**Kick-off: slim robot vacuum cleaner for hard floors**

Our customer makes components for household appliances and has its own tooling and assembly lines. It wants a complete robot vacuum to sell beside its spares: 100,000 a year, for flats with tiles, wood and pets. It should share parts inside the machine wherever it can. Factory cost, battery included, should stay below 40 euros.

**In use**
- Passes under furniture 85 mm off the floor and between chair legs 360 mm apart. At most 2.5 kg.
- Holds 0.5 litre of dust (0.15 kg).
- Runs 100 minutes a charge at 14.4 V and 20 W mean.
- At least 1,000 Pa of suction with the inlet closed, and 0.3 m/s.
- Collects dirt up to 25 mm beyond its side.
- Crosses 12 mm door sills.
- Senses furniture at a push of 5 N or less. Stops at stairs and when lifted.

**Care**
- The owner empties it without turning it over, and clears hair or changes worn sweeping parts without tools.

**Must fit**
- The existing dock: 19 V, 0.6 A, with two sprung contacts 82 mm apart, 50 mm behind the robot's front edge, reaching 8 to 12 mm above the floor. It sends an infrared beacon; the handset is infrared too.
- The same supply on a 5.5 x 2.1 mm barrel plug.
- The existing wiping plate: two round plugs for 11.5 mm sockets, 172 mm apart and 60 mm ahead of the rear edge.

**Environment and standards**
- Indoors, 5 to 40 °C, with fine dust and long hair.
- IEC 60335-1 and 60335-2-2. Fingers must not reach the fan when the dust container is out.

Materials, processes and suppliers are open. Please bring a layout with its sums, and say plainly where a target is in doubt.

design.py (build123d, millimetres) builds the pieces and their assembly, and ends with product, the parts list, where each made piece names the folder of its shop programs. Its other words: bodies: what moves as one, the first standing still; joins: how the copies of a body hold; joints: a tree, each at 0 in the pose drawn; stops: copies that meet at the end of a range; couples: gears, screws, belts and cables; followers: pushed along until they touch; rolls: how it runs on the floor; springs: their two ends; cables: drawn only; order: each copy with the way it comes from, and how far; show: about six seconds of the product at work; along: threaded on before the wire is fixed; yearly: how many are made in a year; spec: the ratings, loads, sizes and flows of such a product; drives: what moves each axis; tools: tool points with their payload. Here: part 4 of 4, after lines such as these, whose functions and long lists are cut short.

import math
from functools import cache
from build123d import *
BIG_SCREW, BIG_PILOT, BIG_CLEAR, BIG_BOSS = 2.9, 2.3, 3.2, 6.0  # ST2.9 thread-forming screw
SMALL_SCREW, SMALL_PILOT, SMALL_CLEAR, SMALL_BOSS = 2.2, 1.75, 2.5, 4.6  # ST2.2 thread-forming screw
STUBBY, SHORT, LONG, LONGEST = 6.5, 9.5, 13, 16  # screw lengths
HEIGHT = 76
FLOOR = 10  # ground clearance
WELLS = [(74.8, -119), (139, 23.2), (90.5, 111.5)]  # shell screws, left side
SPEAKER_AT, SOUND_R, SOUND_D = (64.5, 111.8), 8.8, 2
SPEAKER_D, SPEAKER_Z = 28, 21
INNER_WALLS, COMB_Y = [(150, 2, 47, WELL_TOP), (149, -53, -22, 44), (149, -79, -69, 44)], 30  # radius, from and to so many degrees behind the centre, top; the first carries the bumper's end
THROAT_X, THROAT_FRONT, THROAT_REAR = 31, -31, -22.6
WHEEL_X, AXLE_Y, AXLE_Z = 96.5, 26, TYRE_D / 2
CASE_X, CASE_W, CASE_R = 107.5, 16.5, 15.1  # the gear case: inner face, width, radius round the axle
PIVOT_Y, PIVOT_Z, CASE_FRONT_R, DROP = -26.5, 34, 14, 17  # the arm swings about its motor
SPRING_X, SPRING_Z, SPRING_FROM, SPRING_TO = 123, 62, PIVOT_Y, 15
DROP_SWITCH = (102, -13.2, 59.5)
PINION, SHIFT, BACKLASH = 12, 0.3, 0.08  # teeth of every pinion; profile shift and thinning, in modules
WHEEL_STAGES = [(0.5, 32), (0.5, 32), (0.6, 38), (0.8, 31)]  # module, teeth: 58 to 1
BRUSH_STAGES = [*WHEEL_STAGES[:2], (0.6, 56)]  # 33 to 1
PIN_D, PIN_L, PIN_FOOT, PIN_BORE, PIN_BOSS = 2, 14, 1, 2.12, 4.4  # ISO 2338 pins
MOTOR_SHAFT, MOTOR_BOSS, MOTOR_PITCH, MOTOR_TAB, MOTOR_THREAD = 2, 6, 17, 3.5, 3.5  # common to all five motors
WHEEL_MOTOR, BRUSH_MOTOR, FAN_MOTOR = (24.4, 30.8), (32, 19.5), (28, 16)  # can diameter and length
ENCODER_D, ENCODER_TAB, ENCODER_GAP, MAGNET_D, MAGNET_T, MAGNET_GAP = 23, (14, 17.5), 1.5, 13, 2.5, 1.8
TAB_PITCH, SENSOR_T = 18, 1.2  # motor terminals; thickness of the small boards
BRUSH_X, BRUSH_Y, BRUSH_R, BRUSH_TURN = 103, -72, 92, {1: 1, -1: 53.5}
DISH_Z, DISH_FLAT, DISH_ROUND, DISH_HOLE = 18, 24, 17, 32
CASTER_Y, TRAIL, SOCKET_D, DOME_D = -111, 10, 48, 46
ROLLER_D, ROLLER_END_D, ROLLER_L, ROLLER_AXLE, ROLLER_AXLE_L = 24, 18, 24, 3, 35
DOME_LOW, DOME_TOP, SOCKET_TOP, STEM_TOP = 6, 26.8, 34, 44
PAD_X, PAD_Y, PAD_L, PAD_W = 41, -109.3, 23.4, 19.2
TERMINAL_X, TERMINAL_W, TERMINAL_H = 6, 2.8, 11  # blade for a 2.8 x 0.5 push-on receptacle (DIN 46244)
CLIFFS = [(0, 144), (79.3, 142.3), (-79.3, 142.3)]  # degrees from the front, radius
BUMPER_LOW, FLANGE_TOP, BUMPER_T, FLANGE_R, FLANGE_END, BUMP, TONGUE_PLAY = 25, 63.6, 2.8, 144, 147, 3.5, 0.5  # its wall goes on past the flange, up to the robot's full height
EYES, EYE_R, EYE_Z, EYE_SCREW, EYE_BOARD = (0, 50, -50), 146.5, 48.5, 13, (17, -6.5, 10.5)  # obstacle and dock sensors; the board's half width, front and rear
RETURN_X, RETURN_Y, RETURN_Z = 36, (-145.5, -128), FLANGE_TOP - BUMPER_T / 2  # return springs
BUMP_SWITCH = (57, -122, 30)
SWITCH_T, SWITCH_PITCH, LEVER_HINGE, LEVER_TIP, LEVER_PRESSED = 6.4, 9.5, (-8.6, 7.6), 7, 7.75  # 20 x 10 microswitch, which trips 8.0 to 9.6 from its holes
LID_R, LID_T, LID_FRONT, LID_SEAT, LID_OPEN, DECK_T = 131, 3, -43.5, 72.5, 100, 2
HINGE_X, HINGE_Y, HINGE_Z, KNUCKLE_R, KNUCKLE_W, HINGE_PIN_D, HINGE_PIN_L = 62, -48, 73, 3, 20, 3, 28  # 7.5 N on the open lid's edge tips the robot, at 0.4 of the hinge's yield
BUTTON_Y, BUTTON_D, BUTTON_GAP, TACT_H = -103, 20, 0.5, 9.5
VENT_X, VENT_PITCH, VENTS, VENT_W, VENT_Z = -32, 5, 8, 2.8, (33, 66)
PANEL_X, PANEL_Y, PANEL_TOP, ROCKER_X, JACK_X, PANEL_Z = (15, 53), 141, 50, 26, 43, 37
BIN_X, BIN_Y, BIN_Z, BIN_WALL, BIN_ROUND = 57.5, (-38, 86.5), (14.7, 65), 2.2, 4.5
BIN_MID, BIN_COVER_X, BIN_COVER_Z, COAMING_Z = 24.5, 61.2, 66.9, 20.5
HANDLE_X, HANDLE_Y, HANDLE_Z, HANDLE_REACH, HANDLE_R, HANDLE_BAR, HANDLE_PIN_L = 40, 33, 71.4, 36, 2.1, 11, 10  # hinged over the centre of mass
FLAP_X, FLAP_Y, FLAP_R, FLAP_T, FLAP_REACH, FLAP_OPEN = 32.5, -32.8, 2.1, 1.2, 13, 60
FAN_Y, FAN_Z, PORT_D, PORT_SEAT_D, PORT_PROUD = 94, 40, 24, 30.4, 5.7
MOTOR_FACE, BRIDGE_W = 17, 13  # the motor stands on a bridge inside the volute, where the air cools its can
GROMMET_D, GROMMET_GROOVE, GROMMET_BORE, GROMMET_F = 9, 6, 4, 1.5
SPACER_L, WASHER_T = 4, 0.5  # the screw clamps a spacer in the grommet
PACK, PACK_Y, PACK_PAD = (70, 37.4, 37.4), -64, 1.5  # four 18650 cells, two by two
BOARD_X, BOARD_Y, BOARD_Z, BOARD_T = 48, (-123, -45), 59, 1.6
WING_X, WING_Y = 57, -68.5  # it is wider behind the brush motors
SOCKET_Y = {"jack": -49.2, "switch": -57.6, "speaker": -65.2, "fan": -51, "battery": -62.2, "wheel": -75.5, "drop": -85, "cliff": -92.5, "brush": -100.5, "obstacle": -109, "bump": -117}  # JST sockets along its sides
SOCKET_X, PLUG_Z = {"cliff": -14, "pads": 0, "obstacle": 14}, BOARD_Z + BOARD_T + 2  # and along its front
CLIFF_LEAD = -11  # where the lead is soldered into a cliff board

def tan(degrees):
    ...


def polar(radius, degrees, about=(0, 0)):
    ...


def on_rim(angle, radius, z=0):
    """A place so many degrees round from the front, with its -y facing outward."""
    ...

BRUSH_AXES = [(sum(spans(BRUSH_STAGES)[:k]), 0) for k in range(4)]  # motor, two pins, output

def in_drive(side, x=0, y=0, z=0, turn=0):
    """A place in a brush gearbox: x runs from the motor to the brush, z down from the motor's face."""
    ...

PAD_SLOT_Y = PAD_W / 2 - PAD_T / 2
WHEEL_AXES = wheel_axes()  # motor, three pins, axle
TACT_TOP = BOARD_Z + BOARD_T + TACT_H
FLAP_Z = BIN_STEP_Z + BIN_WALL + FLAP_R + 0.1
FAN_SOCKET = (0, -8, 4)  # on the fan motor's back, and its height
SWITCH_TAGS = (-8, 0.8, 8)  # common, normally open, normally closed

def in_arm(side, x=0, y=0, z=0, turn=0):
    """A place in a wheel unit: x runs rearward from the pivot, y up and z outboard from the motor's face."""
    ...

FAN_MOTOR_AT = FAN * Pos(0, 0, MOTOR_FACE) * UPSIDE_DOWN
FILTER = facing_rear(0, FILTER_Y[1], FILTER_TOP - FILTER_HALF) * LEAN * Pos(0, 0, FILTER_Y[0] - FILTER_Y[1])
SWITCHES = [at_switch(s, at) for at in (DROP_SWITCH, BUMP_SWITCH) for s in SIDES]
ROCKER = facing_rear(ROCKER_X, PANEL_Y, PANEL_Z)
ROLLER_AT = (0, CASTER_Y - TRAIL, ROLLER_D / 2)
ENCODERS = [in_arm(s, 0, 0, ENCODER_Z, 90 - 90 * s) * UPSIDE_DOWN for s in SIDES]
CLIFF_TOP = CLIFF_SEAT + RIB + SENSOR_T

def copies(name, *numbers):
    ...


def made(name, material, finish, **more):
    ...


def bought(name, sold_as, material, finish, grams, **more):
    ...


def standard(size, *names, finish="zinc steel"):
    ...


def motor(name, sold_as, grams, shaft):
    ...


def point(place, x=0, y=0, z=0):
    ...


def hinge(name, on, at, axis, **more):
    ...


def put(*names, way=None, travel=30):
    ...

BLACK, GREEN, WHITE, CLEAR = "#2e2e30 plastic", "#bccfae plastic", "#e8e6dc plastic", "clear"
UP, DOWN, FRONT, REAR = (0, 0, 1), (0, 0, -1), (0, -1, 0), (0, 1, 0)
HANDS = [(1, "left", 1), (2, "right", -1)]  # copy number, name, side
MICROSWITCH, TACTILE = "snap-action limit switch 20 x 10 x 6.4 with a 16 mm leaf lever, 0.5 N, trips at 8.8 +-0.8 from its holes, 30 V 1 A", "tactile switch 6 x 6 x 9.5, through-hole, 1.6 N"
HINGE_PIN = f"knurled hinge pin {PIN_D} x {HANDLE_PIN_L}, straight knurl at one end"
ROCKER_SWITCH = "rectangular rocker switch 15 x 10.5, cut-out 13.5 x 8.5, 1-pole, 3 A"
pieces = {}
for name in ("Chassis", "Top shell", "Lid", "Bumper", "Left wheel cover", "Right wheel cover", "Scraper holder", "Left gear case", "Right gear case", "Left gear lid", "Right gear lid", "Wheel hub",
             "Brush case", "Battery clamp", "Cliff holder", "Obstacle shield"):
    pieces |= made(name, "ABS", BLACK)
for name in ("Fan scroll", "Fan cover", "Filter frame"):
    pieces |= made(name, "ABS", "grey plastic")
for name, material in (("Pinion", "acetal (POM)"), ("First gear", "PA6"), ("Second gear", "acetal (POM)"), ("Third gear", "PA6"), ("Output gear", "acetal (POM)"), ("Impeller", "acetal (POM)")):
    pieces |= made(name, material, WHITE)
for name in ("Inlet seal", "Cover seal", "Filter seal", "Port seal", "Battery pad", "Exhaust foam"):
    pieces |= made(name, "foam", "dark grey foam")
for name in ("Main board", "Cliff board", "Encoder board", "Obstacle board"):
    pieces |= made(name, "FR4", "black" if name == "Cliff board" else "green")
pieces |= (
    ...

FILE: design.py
    made("Tyre", "TPE", GREEN) | made("Caster roller", "PA6", GREEN) | made("Caster dome", "acetal (POM)", BLACK) | made("Brush centre", "acetal (POM)", "#bfe0a4 plastic") | made("Brush hub", "TPU", "#8e8e8a plastic")
    | made("Brush lid", "acetal (POM)", BLACK) | made("Brush gear", "PA6", "grey plastic") | made("Bin handle", "PA6-GF30", "grey plastic")
    | made("Axle", "cold-heading steel C10C", "nickel") | made("Caster stem", "cold-heading steel C10C", "nickel") | made("Charging pad", "brass C260", "nickel", set=True)
    | made("Scraper blade", "rubber NR", "black rubber") | made("Bumper cushion", "rubber EPDM", "black rubber") | made("Felt washer", "felt", "grey felt") | made("Filter mesh", "fabric", "white fabric")
    | made("Cliff window", "PC", "#262628 plastic") | made("Bumper window", "PC", "#141416 plastic") | made("Button", "PC", "#c8c8cc plastic")
    | made("Bin", "ABS", CLEAR) | made("Bin cover", "ABS", CLEAR) | made("Inlet flap", "ABS", "#3a3a3c plastic")
    | made("Wheel spring", "spring steel", "zinc steel") | made("Bumper spring", "stainless steel 304", "stainless steel")
    | standard(f"TAPPING {BIG_SCREW}x{SHORT}", "Cover screw", "Brush drive screw", "Clamp screw") | standard(f"TAPPING {SMALL_SCREW}x{STUBBY}", "Board screw") | standard(f"TAPPING {BIG_SCREW}x{LONG}", "Fan screw")
    | standard(f"TAPPING {BIG_SCREW}x{LONGEST}", "Shell screw")
    | standard(f"TAPPING {SMALL_SCREW}x{SHORT}", "Scraper screw", "Cliff screw", "Gear lid screw", "Brush lid screw", "Fan cover screw", "Obstacle screw") | standard(f"TAPPING {SMALL_SCREW}x{LONG}", "Switch screw")
    | standard(f"ISO2338 {PIN_D}x{PIN_L}", "Gear pin") | standard("ISO7089 M3", "Fan washer") | bought("Fan spacer", f"brass spacer {GROMMET_BORE} x {BIG_CLEAR} x {SPACER_L}", "brass", "brass", 0.15)
    | standard("ISO7045 M3x5", "Motor screw")  # ordered with a nylon locking patch
    | bought("Lid pin", f"knurled hinge pin {HINGE_PIN_D} x {HINGE_PIN_L}, straight knurl at its middle", "steel", "nickel", 1.55)
    | bought("Handle pin", HINGE_PIN, "steel", "nickel", 0.24) | bought("Flap pin", HINGE_PIN, "steel", "nickel", 0.24)
    | standard(f"ISO2338 {ROLLER_AXLE}x{ROLLER_AXLE_L}", "Caster axle", finish="blackened steel") | standard("JACK 5.5x2.1", "Charging socket") | standard("ISO4035 M8x1", "Socket nut")
    | motor("Wheel motor", "brushed DC motor 370, 12 V 2 W, 7300 rpm, 18 mN m at stall, with knurled shaft and tail shaft", 51, 1.1)
    | motor("Brush motor", "brushed DC motor 500, 12 V 1 W, 5600 rpm, 6 mN m at stall, with knurled shaft", 45, 0.65)
    | motor("Fan motor", "brushless DC fan motor 28 x 16 with driver, PWM input and tacho on a 4-pin PH socket, 14.4 V (12 to 16.8) 15 W, 21000 rpm, with knurled shaft", 48, 0.65)
    | bought("Battery", "lithium-ion battery pack 4S1P 18650, 14.4 V 2600 mAh, with protection board and thermistor", "lithium-ion cells in shrink sleeve", "blue plastic", 200)
    | bought("Bush", "sintered bronze bush 4 x 8 x 4", "sintered bronze SINT-A50, oil-soaked", "bronze, brass-coloured", 1.0)
    | bought("Encoder magnet", "bonded ferrite encoder ring 13 x 2 x 2.5, 8 poles", "bonded ferrite", "dark grey", 1.2)
    | bought("Microswitch", MICROSWITCH, "pbt", "black plastic", 1.6) | bought("Microswitch lever", MICROSWITCH, "stainless steel 301", "stainless steel", 0.15)
    | bought("Tactile switch", TACTILE, "pa6", "black plastic", 0.25) | bought("Tactile plunger", TACTILE, "pom", "grey plastic", 0.09)
    | bought("Power switch", ROCKER_SWITCH, "pa66", "black plastic", 1.4) | bought("Power rocker", ROCKER_SWITCH, "pa66", "black plastic", 0.5)
    | bought("Speaker", "mylar speaker, 28 across and 5 high, 32 ohm 0.25 W", "zinc steel", "zinc steel", 5.5)
    | bought("Fan grommet", "rubber grommet for a 6 mm hole, 6 x 4, 1.5 mm panel", "rubber", "black rubber", 0.23, flexible=True)
    | bought("HEPA filter", "pleated HEPA filter cartridge 104 x 41 x 9", "filter paper", "white paper", 9)
    | bought("Lid latch", "push-push latch 8 x 7 x 12, snap-in, holds 15 N, 1.2 mm over-travel", "pom", "black plastic", 0.9)
    | bought("Tuft", "nylon bristle tuft, 72 long, 0.2 mm filaments", "nylon", "#161616 plastic", 0.7, flexible=True)  # floor, tyre, scraper and the wheel cover's ribs bend it as it passes
)

bodies = {"frame": ["Chassis-1"]}
joints, stops, couples, followers, springs, drives, order = [], [], [], [], [], [], []
joins = [["Caster stem-1", "Caster dome-1", "press"], ["Caster axle-1", "Caster dome-1", "snap"], ["Impeller-1", "Fan motor shaft-1", "press"], ["Port seal-1", "Fan cover-1", "glue"], ["Exhaust foam-1", "Fan scroll-1", "glue"],
         ["Speaker-1", "Chassis-1", "glue"], ["Power switch-1", "Chassis-1", "snap"], ["Battery pad-1", "Chassis-1", "glue"], ["Battery pad-2", "Battery clamp-1", "glue"], ["Tactile switch-1", "Main board-1", "solder"],
         ["Button-1", "Tactile plunger-1", "press"], ["Bumper window-1", "Bumper-1", "glue"], ["Bumper cushion-1", "Bumper-1", "glue"], ["Lid latch-1", "Top shell-1", "snap"],
         ["Bin cover-1", "Bin-1", "snap"], ["Inlet seal-1", "Bin-1", "glue"], ["Cover seal-1", "Bin cover-1", "glue"], ["Filter mesh-1", "Filter frame-1", "glue"], ["HEPA filter-1", "Filter frame-1", "glue"],
         ["Filter seal-1", "Filter frame-1", "glue"], *[[f"Obstacle shield-{k}", f"Obstacle board-{k}", "glue"] for k in (1, 2, 3)]]


def gear_train(unit, name, on, last, last_copy, stages, places, axis, shaft):
    """Bodies, hinges and couples of one train, from its output back to its motor."""
    names = [f"{name} rotor", *[f"{name} gear {k}" for k in range(1, len(stages))], last]
    gears = [f"{g}-{unit}" for g in ("Pinion", "First gear", "Second gear", "Third gear")[:len(stages)]] + [last_copy]
    for k, (module, teeth) in enumerate(stages):
        bodies[names[k]] = [gears[k]]
        joints.append(hinge(names[k], on, places[k].position, axis))
        couples.append({"follows": names[k], "drive": names[k + 1], "ratio": -teeth / PINION, "between": [gears[k], gears[k + 1]]})
    bodies[names[0]].append(shaft)
    joins.append([gears[0], shaft, "press"])


for n, hand, side in HANDS:
    arm, wheel, brush, out = f"{hand} suspension", f"{hand} wheel", f"{hand} brush", (side, 0, 0)
    inward, case, lid = (-side, 0, 0), f"{hand.title()} gear case-1", f"{hand.title()} gear lid-1"
    pins, lid_screws, motor_screws, bushes = copies("Gear pin", 3 * n - 2, 3 * n - 1, 3 * n), copies("Gear lid screw", 3 * n - 2, 3 * n - 1, 3 * n), copies("Motor screw", 2 * n - 1, 2 * n), copies("Bush", 2 * n - 1, 2 * n)

    # Wheel unit: 58 to 1, about 70% efficient; 0.35 m/s. Its pins and bushes are pushed in lightly, and floors and gears keep them there
    bodies[arm] = [case, lid, f"Wheel motor-{n}", f"Encoder board-{n}", *pins, *lid_screws, *motor_screws, *bushes]
    bodies[wheel] = [f"{part}-{n}" for part in ("Axle", "Output gear", "Wheel hub", "Tyre")]
    joints += [hinge(arm, "frame", (side * CASE_X, PIVOT_Y, PIVOT_Z), (-1, 0, 0), range=[0, DROP], lifted=True), hinge(wheel, arm, (side * CASE_X, AXLE_Y, AXLE_Z), (1, 0, 0))]
    gear_train(n, wheel, arm, wheel, f"Output gear-{n}", WHEEL_STAGES, [in_arm(side, *at) for at in WHEEL_AXES], (1, 0, 0), f"Wheel motor shaft-{n}")
    bodies[f"{wheel} rotor"].append(f"Encoder magnet-{n}")
    stops += [{"joint": arm, "at": 0, "between": [case, "Chassis-1"]}, {"joint": arm, "at": DROP, "between": [lid, "Chassis-1"]}]
    springs.append({"copy": f"Wheel spring-{n}", "from": [arm, [side * SPRING_X, SPRING_FROM, SPRING_Z]], "to": ["frame", [side * SPRING_X, SPRING_TO, SPRING_Z]]})
    drives.append({"joint": wheel, "by": [f"Wheel motor-{n}", f"Wheel motor shaft-{n}"], "rated": 0.12, "peak": 0.6, "speed": 630, "brake": False})
    joins += [[bushes[0], case, "press"], [bushes[1], lid, "press"], *[[pin, case, "press"] for pin in pins], [f"Output gear-{n}", f"Axle-{n}", "press"], [f"Wheel hub-{n}", f"Axle-{n}", "press"],
              [f"Tyre-{n}", f"Wheel hub-{n}", "overmould"], [f"Encoder board-{n}", f"Wheel motor-{n}", "solder"], [f"Encoder magnet-{n}", f"Wheel motor shaft-{n}", "press"]]
    joins.append([f"Charging pad-{n}", "Chassis-1", "stake"])  # its tabs are folded over
    order += [
        {"group": f"{hand} axle", "steps": [put(f"Axle-{n}"), put(f"Output gear-{n}", way=out)]},
        {"group": f"{hand} gear lid", "steps": [put(lid), put(bushes[1], way=inward)]},
        {"group": wheel, "steps": [put(f"Wheel hub-{n}"), {"put": [f"Tyre-{n}"], "in_place": "poured"}]},  # moulded over the hub
        {"group": f"{hand} wheel unit", "steps": [
            put(case), put(bushes[0], *pins, way=out), put(f"Wheel motor-{n}", f"Wheel motor shaft-{n}", way=inward), put(*motor_screws, way=out), put(f"Pinion-{n}", way=out), put(f"First gear-{n}", way=out),
            put(f"Second gear-{n}", way=out), put(f"@{hand} axle", way=out, travel=40), put(f"Third gear-{n}", way=out), put(f"@{hand} gear lid", way=out), put(*lid_screws, way=out),
            put(f"@{wheel}", way=inward, travel=50), put(f"Encoder board-{n}", way=inward), put(f"Encoder magnet-{n}", way=inward)]}]

    # Brush drive: 33 to 1
    pins, tufts, motor_screws = copies("Gear pin", 3 * n + 4, 3 * n + 5, 3 * n + 6), copies("Tuft", 3 * n - 2, 3 * n - 1, 3 * n), copies("Motor screw", 2 * n + 3, 2 * n + 4)
    bodies[brush] = [f"Brush gear-{n}", f"Brush centre-{n}", f"Brush hub-{n}", f"Felt washer-{n}", *tufts]
    joints.append(hinge(brush, "frame", (side * BRUSH_X, BRUSH_Y, DISH_Z), (0, 0, -side)))
    gear_train(n + 2, brush, "frame", brush, f"Brush gear-{n}", BRUSH_STAGES, [in_drive(side, *at) for at in BRUSH_AXES], (0, 0, -side), f"Brush motor shaft-{n}")
    drives.append({"joint": brush, "by": [f"Brush motor-{n}", f"Brush motor shaft-{n}"], "rated": 0.03, "peak": 0.14, "speed": 810, "brake": False})
    joins += [*[[pin, f"Brush case-{n}", "press"] for pin in pins], [f"Brush centre-{n}", f"Brush gear-{n}", "snap"], *[[f"Brush hub-{n}", insert, "overmould"] for insert in (f"Brush centre-{n}", *tufts)]]
    order += [
        {"group": f"{brush} drive", "steps": [
            put(f"Brush case-{n}"), put(*pins, way=DOWN), put(f"Brush motor-{n}", f"Brush motor shaft-{n}", way=UP), put(*motor_screws, way=DOWN), put(f"Pinion-{n + 2}", way=DOWN), put(f"First gear-{n + 2}", way=DOWN),
            put(f"Second gear-{n + 2}", way=DOWN), put(f"Brush gear-{n}", way=DOWN), put(f"Brush lid-{n}", way=DOWN), put(*copies("Brush lid screw", 2 * n - 1, 2 * n), way=DOWN)]},
        {"group": brush, "steps": [put(f"Brush centre-{n}"), {"put": [f"Brush hub-{n}"], "in_place": "poured"}, {"put": tufts, "in_place": "poured"}]}]  # centre and tufts lie in the hub's mould

    # Drop switch, bump switch and bumper spring
    for k, name, worked_by in ((n, f"{hand} drop lever", case), (n + 2, f"{hand} bump lever", "Bumper-1")):
        bodies[name] = [f"Microswitch lever-{k}"]
        joints.append(hinge(name, "frame", point(SWITCHES[k - 1], *LEVER_HINGE, SWITCH_T / 2), (0, 0, side), range=[0, 13]))
        followers.append({"joint": name, "between": [f"Microswitch lever-{k}", worked_by], "toward": -1})
    springs.append({"copy": f"Bumper spring-{n}", "from": ["bumper", [side * RETURN_X, RETURN_Y[0], RETURN_Z]], "to": ["frame", [side * RETURN_X, RETURN_Y[1], RETURN_Z]]})
    joins += [[f"Lid pin-{n}", "Lid-1", "press"], [f"Handle pin-{n}", "Bin handle-1", "press"], [f"Flap pin-{n}", "Inlet flap-1", "press"]]

bodies |= {
    "caster swivel": ["Caster dome-1", "Caster stem-1", "Caster axle-1"], "caster roller": ["Caster roller-1"], "fan": ["Impeller-1", "Fan motor shaft-1"],
    "bumper": ["Bumper-1", "Bumper window-1", "Bumper cushion-1", *copies("Obstacle board", 1, 2, 3), *copies("Obstacle shield", 1, 2, 3), *copies("Obstacle screw", *range(1, 7))],
    "lid": ["Lid-1", *copies("Lid pin", 1, 2)], "bin": ["Bin-1", "Bin cover-1", "Inlet seal-1", "Cover seal-1", "Filter frame-1", "Filter mesh-1", "HEPA filter-1", "Filter seal-1"],
    "handle": ["Bin handle-1", *copies("Handle pin", 1, 2)], "flap": ["Inlet flap-1", *copies("Flap pin", 1, 2)], "button": ["Button-1", "Tactile plunger-1"], "power rocker": ["Power rocker-1"]}
joints += [
    hinge("caster swivel", "frame", (0, CASTER_Y, STEM_TOP - 5), UP), hinge("caster roller", "caster swivel", ROLLER_AT, (1, 0, 0)), hinge("fan", "frame", (0, FAN_Y + MOTOR_FACE, FAN_Z), FRONT),
    {"name": "bumper", "type": "slide", "on": "frame", "moves": "bumper", "at": [0, WELLS[0][1], RETURN_Z], "axis": REAR, "range": [0, BUMP]},  # struck off centre, it also yaws about one post by a degree
    hinge("lid", "frame", (HINGE_X, HINGE_Y, HINGE_Z), (1, 0, 0), range=[0, LID_OPEN], holds_by="hand"),  # shut, the push latch holds it, and a push 1.2 mm past shut frees it; open, it stands past centre
    {"name": "bin", "type": "slide", "on": "frame", "moves": "bin", "at": [0, BIN_MID, BIN_Z[0]], "axis": UP, "range": [0, 70], "comes_out": True, "holds_by": "hand", "after": {"lid": LID_OPEN}},
    hinge("handle", "bin", (HANDLE_X, HANDLE_Y, HANDLE_Z), (-1, 0, 0), range=[0, 180], holds_by="hand", after={"lid": LID_OPEN}),
    hinge("flap", "bin", (FLAP_X + 1.5, FLAP_Y, FLAP_Z), (1, 0, 0), range=[0, FLAP_OPEN], holds_by="load"),
    {"name": "button", "type": "slide", "on": "frame", "moves": "button", "at": [0, BUTTON_Y, TACT_TOP], "axis": DOWN, "range": [0, 0.25]},
    hinge("power rocker", "frame", point(ROCKER, z=0.75), UP, range=[0, 22])]
stops += [{"joint": "bumper", "at": at, "between": ["Bumper-1", "Chassis-1"]} for at in (0, BUMP)]
stops += [{"joint": "lid", "at": 0, "between": ["Lid-1", "Lid latch-1"]}, {"joint": "lid", "at": LID_OPEN, "between": ["Lid-1", "Top shell-1"]}, {"joint": "bin", "at": 0, "between": ["Bin-1", "Chassis-1"]},
          *[{"joint": "flap", "at": at, "between": ["Inlet flap-1", "Bin-1"]} for at in (0, FLAP_OPEN)]]
drives.append({"joint": "fan", "by": ["Fan motor-1", "Fan motor shaft-1"], "rated": 0.005, "peak": 0.01, "speed": 126000, "brake": False})  # 46 m/s at the tips: about 1200 Pa with the slot shut

order += [
    {"group": "caster", "steps": [put("Caster roller-1"), put("Caster axle-1", way=(1, 0, 0), travel=40), put("Caster dome-1", way=UP)]},
    {"group": "fan", "steps": [
        put("Fan scroll-1"), put("Fan motor-1", "Fan motor shaft-1", way=REAR), put(*copies("Motor screw", 9, 10), way=FRONT), put("Impeller-1", way=FRONT), put("Exhaust foam-1", way=FRONT, travel=40), put("Fan cover-1", way=FRONT),
        put(*copies("Fan cover screw", *range(1, 6)), way=FRONT), put("Port seal-1", way=FRONT), put(*copies("Fan grommet", 1, 2, 3), way=REAR)]},
    {"group": "clamp", "steps": [put("Battery clamp-1"), put("Battery pad-2", way=DOWN)]},
    {"group": "main board", "steps": [put("Main board-1"), put("Tactile switch-1", "Tactile plunger-1", way=UP), put("Button-1", way=UP)]},
    *[{"group": f"obstacle sensor {k}", "steps": [put(f"Obstacle board-{k}"), put(f"Obstacle shield-{k}", way=UP)]} for k in (1, 2, 3)],
    {"group": "bumper", "steps": [
        put("Bumper-1"), put("Bumper window-1", "Bumper cushion-1", way=FRONT), *[{"put": [f"@obstacle sensor {k}"], "path": [[*polar(7, 90 + a), 0], [0, 0, -40]]} for k, a in enumerate(EYES, 1)],
        put(*copies("Obstacle screw", *range(1, 7)), way=DOWN)]},
    {"group": "top", "steps": [put("Top shell-1"), put("Lid latch-1", way=UP), put("Lid-1", way=UP), *[{"put": [f"Lid pin-{n}"], "path": [[-side * HINGE_PIN_L, 0, 0], [0, 0, -60]]} for n, hand, side in HANDS]]},
    {"group": "filter", "steps": [put("Filter frame-1"), put("HEPA filter-1", way=FILTER.z_axis.direction), put("Filter mesh-1", way=FRONT), put("Filter seal-1", way=REAR)]},

    {"group": "bin cover", "steps": [put("Bin cover-1"), put("Cover seal-1", way=DOWN), put("Bin handle-1", way=UP), *[put(f"Handle pin-{n}", way=(side, 0, 0)) for n, hand, side in HANDS]]},
    {"group": "bin", "steps": [
        put("Bin-1"), put("Inlet seal-1", way=DOWN), put("Inlet flap-1", way=UP, travel=40), *[{"put": [f"Flap pin-{n}"], "path": [[side * HANDLE_PIN_L, 0, 0], [0, 0, 40]]} for n, hand, side in HANDS],
        put("@filter", way=UP, travel=60), put("@bin cover", way=UP)]},
    put("Chassis-1"), put(*copies("Charging pad", 1, 2), way=DOWN), *[put(*copies(name, 1, 2, 3), way=UP, travel=60) for name in ("Cliff window", "Cliff holder", "Cliff board")], put(*copies("Cliff screw", *range(1, 7)), way=UP, travel=60),
    put("Speaker-1", way=UP, travel=60), put("Power switch-1", "Power rocker-1", way=REAR), put("Charging socket-1", way=REAR), put("Socket nut-1", way=FRONT, travel=15),
    put("@left wheel unit", way=DOWN, travel=70), put("@right wheel unit", way=DOWN, travel=70), put("Left wheel cover-1", "Right wheel cover-1", way=DOWN, travel=45), put(*copies("Cover screw", *range(1, 9)), way=DOWN),
    put(*copies("Wheel spring", 1, 2), way=UP), *[put(f"Microswitch-{k}", f"Microswitch lever-{k}", way=UP, travel=50) for k in (1, 2, 3, 4)], put(*copies("Switch screw", *range(1, 9)), way=UP, travel=50),
    put("@caster", way=DOWN, travel=40), put("Caster stem-1", way=UP, travel=45), put("@left brush drive", way=UP, travel=60), put("@right brush drive", way=UP, travel=60), put(*copies("Brush drive screw", 1, 2, 3, 4), way=UP, travel=45),
    put("@fan", way=UP, travel=60), *[put(*copies(name, 1, 2, 3), way=UP, travel=60) for name in ("Fan spacer", "Fan washer", "Fan screw")],
    put("Battery pad-1", way=UP, travel=60), put("Battery-1", way=UP, travel=60), put("@clamp", way=UP, travel=45), put(*copies("Clamp screw", 1, 2), way=UP, travel=50),
    put("@main board", way=UP), put(*copies("Board screw", 1, 2, 3, 4), way=UP), put("@bumper", way=UP, travel=55), put(*copies("Bumper spring", 1, 2), way=UP),
    put("@bin", way=UP, travel=65),  # on the line it drops in last, through the open lid
    put("@top", way=UP, travel=60), put(*copies("Shell screw", *range(1, 7)), way=DOWN, travel=70),
    put("Scraper blade-1", way=DOWN), put("Scraper holder-1", way=DOWN), put(*copies("Scraper screw", *range(1, 6)), way=DOWN), put(*copies("Felt washer", 1, 2), way=DOWN), put("@left brush", way=DOWN), put("@right brush", way=DOWN)]


def cable(d, colour, *corners, ends_on="frame"):
    """A lead through these corners, bent round them at 3.5 diameters."""
    points = [Vector(c) for c in corners]
    ways = [(b - a).normalized() for a, b in zip(points, points[1:])]
    through = [["frame", list(points[0]), list(ways[0])]]
    for corner, before, after in zip(points[1:], ways, ways[1:]):
        back = 3.5 * d * tan(before.get_angle(after) / 2)
        through += [["frame", list(corner - before * back), list(before)], ["frame", list(corner + after * back), list(after)]]
    if ends_on != "frame":
        through.pop()
    return {"d": d, "finish": f"{colour} plastic", "through": [*through, [ends_on, list(points[-1]), list(ways[-1])]]}


def board_edge(socket):
    return WING_X if SOCKET_Y[socket] > WING_Y else BOARD_X


def from_side(side, socket, pin, x):
    """Straight out of a plug on the main board's side, as far as x."""
    return [(side * at, SOCKET_Y[socket] + pin, PLUG_Z) for at in (board_edge(socket), x)]


def from_front(socket, pin, reach):
    return [(SOCKET_X[socket] + pin, y, PLUG_Z) for y in (BOARD_Y[0], BOARD_Y[0] - reach)]


def rearward(side, socket, k, lane, y):
    """One core of a lead, along the bin's bay and through the comb as far as y."""
    z = PLUG_Z + 0.7 * k
    return [*from_side(side, socket, k, lane - 3.6), (side * lane, COMB_Y - 20, z), (side * lane, y, z)]


def down_to(end, z):
    return [(end[0], end[1], z), end]


def cores(count):
    """The cores of a lead: each one's place in the row, from its middle, and its colour."""
    return [(k - (count - 1) / 2, colour) for k, colour in enumerate(("black", "red", "white", "yellow", "blue")[:count])]


def leftward(side, *corners):
    return [(side * x, y, z) for x, y, z in corners]


def into_eye(angle, pin, *way):
    """Into the socket of an obstacle board, through places that lie so far behind its mouth and so far above it."""
    return [point(on_rim(angle, EYE_R, EYE_Z), pin, EYE_BOARD[2] + behind, 1.5 + above) for behind, above in (*way, (0, 0))]


# Rails: battery 14.4 V, 1.4 A mean, through a 3 A fuse and the rocker switch; logic 3.3 V 0.3 A from a step-down regulator that battery and charge input feed through a diode each.
# Charge: 19 V from the pads or the socket, through a charger chip that starts by itself and holds 0.6 A and 16.8 V; the controller can only stop it.
# Wheel motors (0.23 A): an H-bridge each, limited to 1 A; one five-core lead each also serves the Hall encoder. Pulse width holds the 12 V motors to their voltage.
# Brush motors (0.1 A): low-side switches with freewheel diodes and a shunt; two leads each. Speaker: a low-side switch; two leads in a three-way plug, which no switch's socket takes.
# Fan (1 A): four cores, for a steady supply, its driver's speed input and its tacho, by which the controller holds its speed.
# Drop and bump switches: two leads each, to inputs. Cliff boards: four cores each; obstacle boards: five cores each; both to analogue inputs.
# The rocker switch cuts the drives; on a cliff, bump or stall, or when a wheel has dropped and runs free, the controller stops them.
# Every lead ends in a keyed JST plug on the main board, and plugs of one kind have one pin-out; those that flex have a loop of slack and a crimped plug at the moving end too.
# The cores run to the mouths of the sockets and the tips of the pads' blades, and the plugs' housings are left out
cables = []
for n, hand, side in HANDS:
    for k, colour in cores(5):
        encoder_at, lane = point(ENCODERS[n - 1], 1.5 * k * side, ENCODER_TAB[1], SENSOR_T + 2), 74.5 - k
        cables += [
            cable(0.9, colour, *from_side(side, "wheel", 2 * k, lane), *leftward(side, (lane, -59, 46), (lane, -44, 63.5 + k)), *down_to(encoder_at, 63.5 + k), ends_on=f"{hand} suspension"),
            cable(0.8, colour, *from_side(side, "obstacle", k, 54), *leftward(side, (66, k - 107, 67), (93 - k, k - 104, 67)), *into_eye(EYES[n], -k * side, (18, 10), (18, 0)), ends_on="bumper")]
    for k, colour in cores(4):
        cliff_at = point(on_rim(*CLIFFS[n], CLIFF_TOP), CLIFF_LEAD + 2 * k * side)
        cables.append(cable(0.8, colour, *from_side(side, "cliff", k, 53), *leftward(side, (62, k - 90, 68), (112, k - 58, 66), (135, k - 49, 50)), *down_to(cliff_at, 42)))
    pad_at = (side * PAD_X + TERMINAL_X, PAD_Y + PAD_SLOT_Y, FLOOR + TERMINAL_H)
    cables.append(cable(1.2, "black" if side > 0 else "red", *from_front("pads", side, 6), (side, BOARD_Y[0] - 6, 54), (side * 30, -114, 54), *down_to(pad_at, 44)))
    for k, colour, tag in ((-1, "black", SWITCH_TAGS[0]), (1, "red", SWITCH_TAGS[1])):
        motor_tag = point(in_drive(side), k * TAB_PITCH / 2, 0, 1 - BRUSH_MOTOR[1] - MOTOR_TAB)
        drop_tag, bump_tag = ((side * (x + tag), y + 8, z + SWITCH_T / 2 + 1.6) for x, y, z in (DROP_SWITCH, BUMP_SWITCH))
        cables += [
            cable(1, colour, *from_side(side, "brush", -0.75 * k, 55), *leftward(side, (62, -103.5 - k, 63), (84 + 1.5 * k, -107.5 - k, 63), (84 + 1.5 * k, motor_tag[1], 62)), motor_tag),
            cable(0.9, colour, *from_side(side, "drop", k / 2, 79.5 - k), *leftward(side, (79.5 - k, -60, 63), (79.5 - k, -30, 68), (79.5 - k, k - 5, 68)), *down_to(drop_tag, 68.5)),
            cable(0.9, colour, *from_side(side, "bump", k / 2, 54 + k), (side * (54 + k), SOCKET_Y["bump"], 52), *down_to(bump_tag, 44))]
for k, colour in ((-1, "black"), (1, "red")):
    cables += [
        cable(1.2, colour, *rearward(1, "jack", k, 69, 98), *down_to((JACK_X + 1.8 * k, PANEL_Y - 19, PANEL_Z), PLUG_Z + 0.7 * k), (JACK_X + 1.8 * k, PANEL_Y - 13, PANEL_Z)),
        cable(1.2, colour, *rearward(1, "switch", 1.25 * k, 70.6, 108), (52, PANEL_Y - 15, PLUG_Z + 0.9 * k), *down_to(point(ROCKER, 2.5 + 2.5 * k, 1.4, -15), PLUG_Z + 0.9 * k)),
        cable(0.9, colour, *rearward(1, "speaker", k, 72.2, 103), *down_to((SPEAKER_AT[0] + 1.3 * k, SPEAKER_AT[1] - 9.3, SPEAKER_Z + 3.7), 45))]
for k, colour in cores(4):  # the fan's lead passes under its outlet
    plug = [point(FAN_MOTOR_AT, FAN_SOCKET[0] + 2 * k, FAN_SOCKET[1], -FAN_MOTOR[1] - FAN_SOCKET[2] - back) for back in (9, 0)]
    cables.append(cable(1.2, colour, *rearward(-1, "fan", 2 * k, 70.6, 72 + 1.4 * k), (-69, 76 + 1.4 * k, 21 - 1.4 * k), (-62, 112, 22 - 1.4 * k), (-22, 140, 23.5 - 1.4 * k), *plug))
cables += [cable(1.4, colour, *from_side(-1, "battery", 2.5 * k, 64), (-64, 2 * k - 64, 44), (-46 + k, 1.5 * k - 76, 43 + k), (-44 + 1.5 * k, 1.5 * k - 93, 42), (2.5 * k - 20, 1.5 * k - 93, 42), (2.5 * k - 20, PACK_Y - PACK[1] / 2, 42)) for k, colour in cores(3)]
cables += [cable(0.8, colour, *from_front("cliff", k, 8), (SOCKET_X["cliff"] + k, BOARD_Y[0] - 8, 47), *down_to(point(on_rim(*CLIFFS[0], CLIFF_TOP), CLIFF_LEAD + 2 * k), 38)) for k, colour in cores(4)]
cables += [cable(0.8, colour, *from_front("obstacle", k, 6), (SOCKET_X["obstacle"], BOARD_Y[0] - 6 + 1.5 * k, 52), (SOCKET_X["obstacle"] - k, BOARD_Y[0] - 6, 41), (10 - k, -117, 41),
                 *into_eye(EYES[0], -k, (18, 0)), ends_on="bumper") for k, colour in cores(5)]  # half a twist, so that it runs pin to pin like the two beside it

product = {
    "name": "Robot vacuum cleaner", "yearly": 100000, "pieces": pieces, "bodies": bodies, "joins": joins, "joints": joints, "stops": stops, "couples": couples, "followers": followers,
    "springs": springs, "drives": drives, "cables": cables, "order": order,
    "rolls": {"along": FRONT, "wheels": [["left wheel", "Tyre-1"], ["right wheel", "Tyre-2"], ["caster roller", "Caster roller-1"]]},
    "tools": [{"on": "Bin-1", "at": [0, BIN_MID, BIN_Z[0] + 20], "payload_kg": 0.15}],  # half a litre of dust
    "show": [{"move": {"button": 0.25}, "seconds": 0.3},
             {"move": {"button": 0, "roll": 60, "caster swivel": 180, "left brush": 180, "right brush": 180, "fan": 720, "flap": FLAP_OPEN}, "seconds": 0.8},
             {"move": {"roll": 400, "left brush": 1440, "right brush": 1440, "fan": 7200}, "seconds": 2, "steady": True},
             {"move": {"bumper": BUMP}, "seconds": 0.3},
             {"move": {"bumper": 0, "roll": 340, "caster swivel": 360, "flap": 0}, "seconds": 0.8},
             {"move": {"lid": LID_OPEN}, "seconds": 0.9}, {"move": {"handle": 90}, "seconds": 0.4}, {"move": {"bin": 70}, "seconds": 0.9}],
    "spec": {"size": [None, None, HEIGHT], "grams": 2200,
             "volts": 14.4, "watts": 20, "run_hours": 1.67,
             "flows": [{"of": "air", "in": [0, THROAT_FRONT, FLOOR + 1], "out": [VENT_X - 3 * VENT_PITCH, 146.5, VENT_Z[0] + 10], "open": {"flap": FLAP_OPEN}, "bore": 2}]},  # the bore is that of one exhaust slot; the narrowest whole section is the gap behind the filter, round the port: pi x 24 x 4 = 300 mm2
}
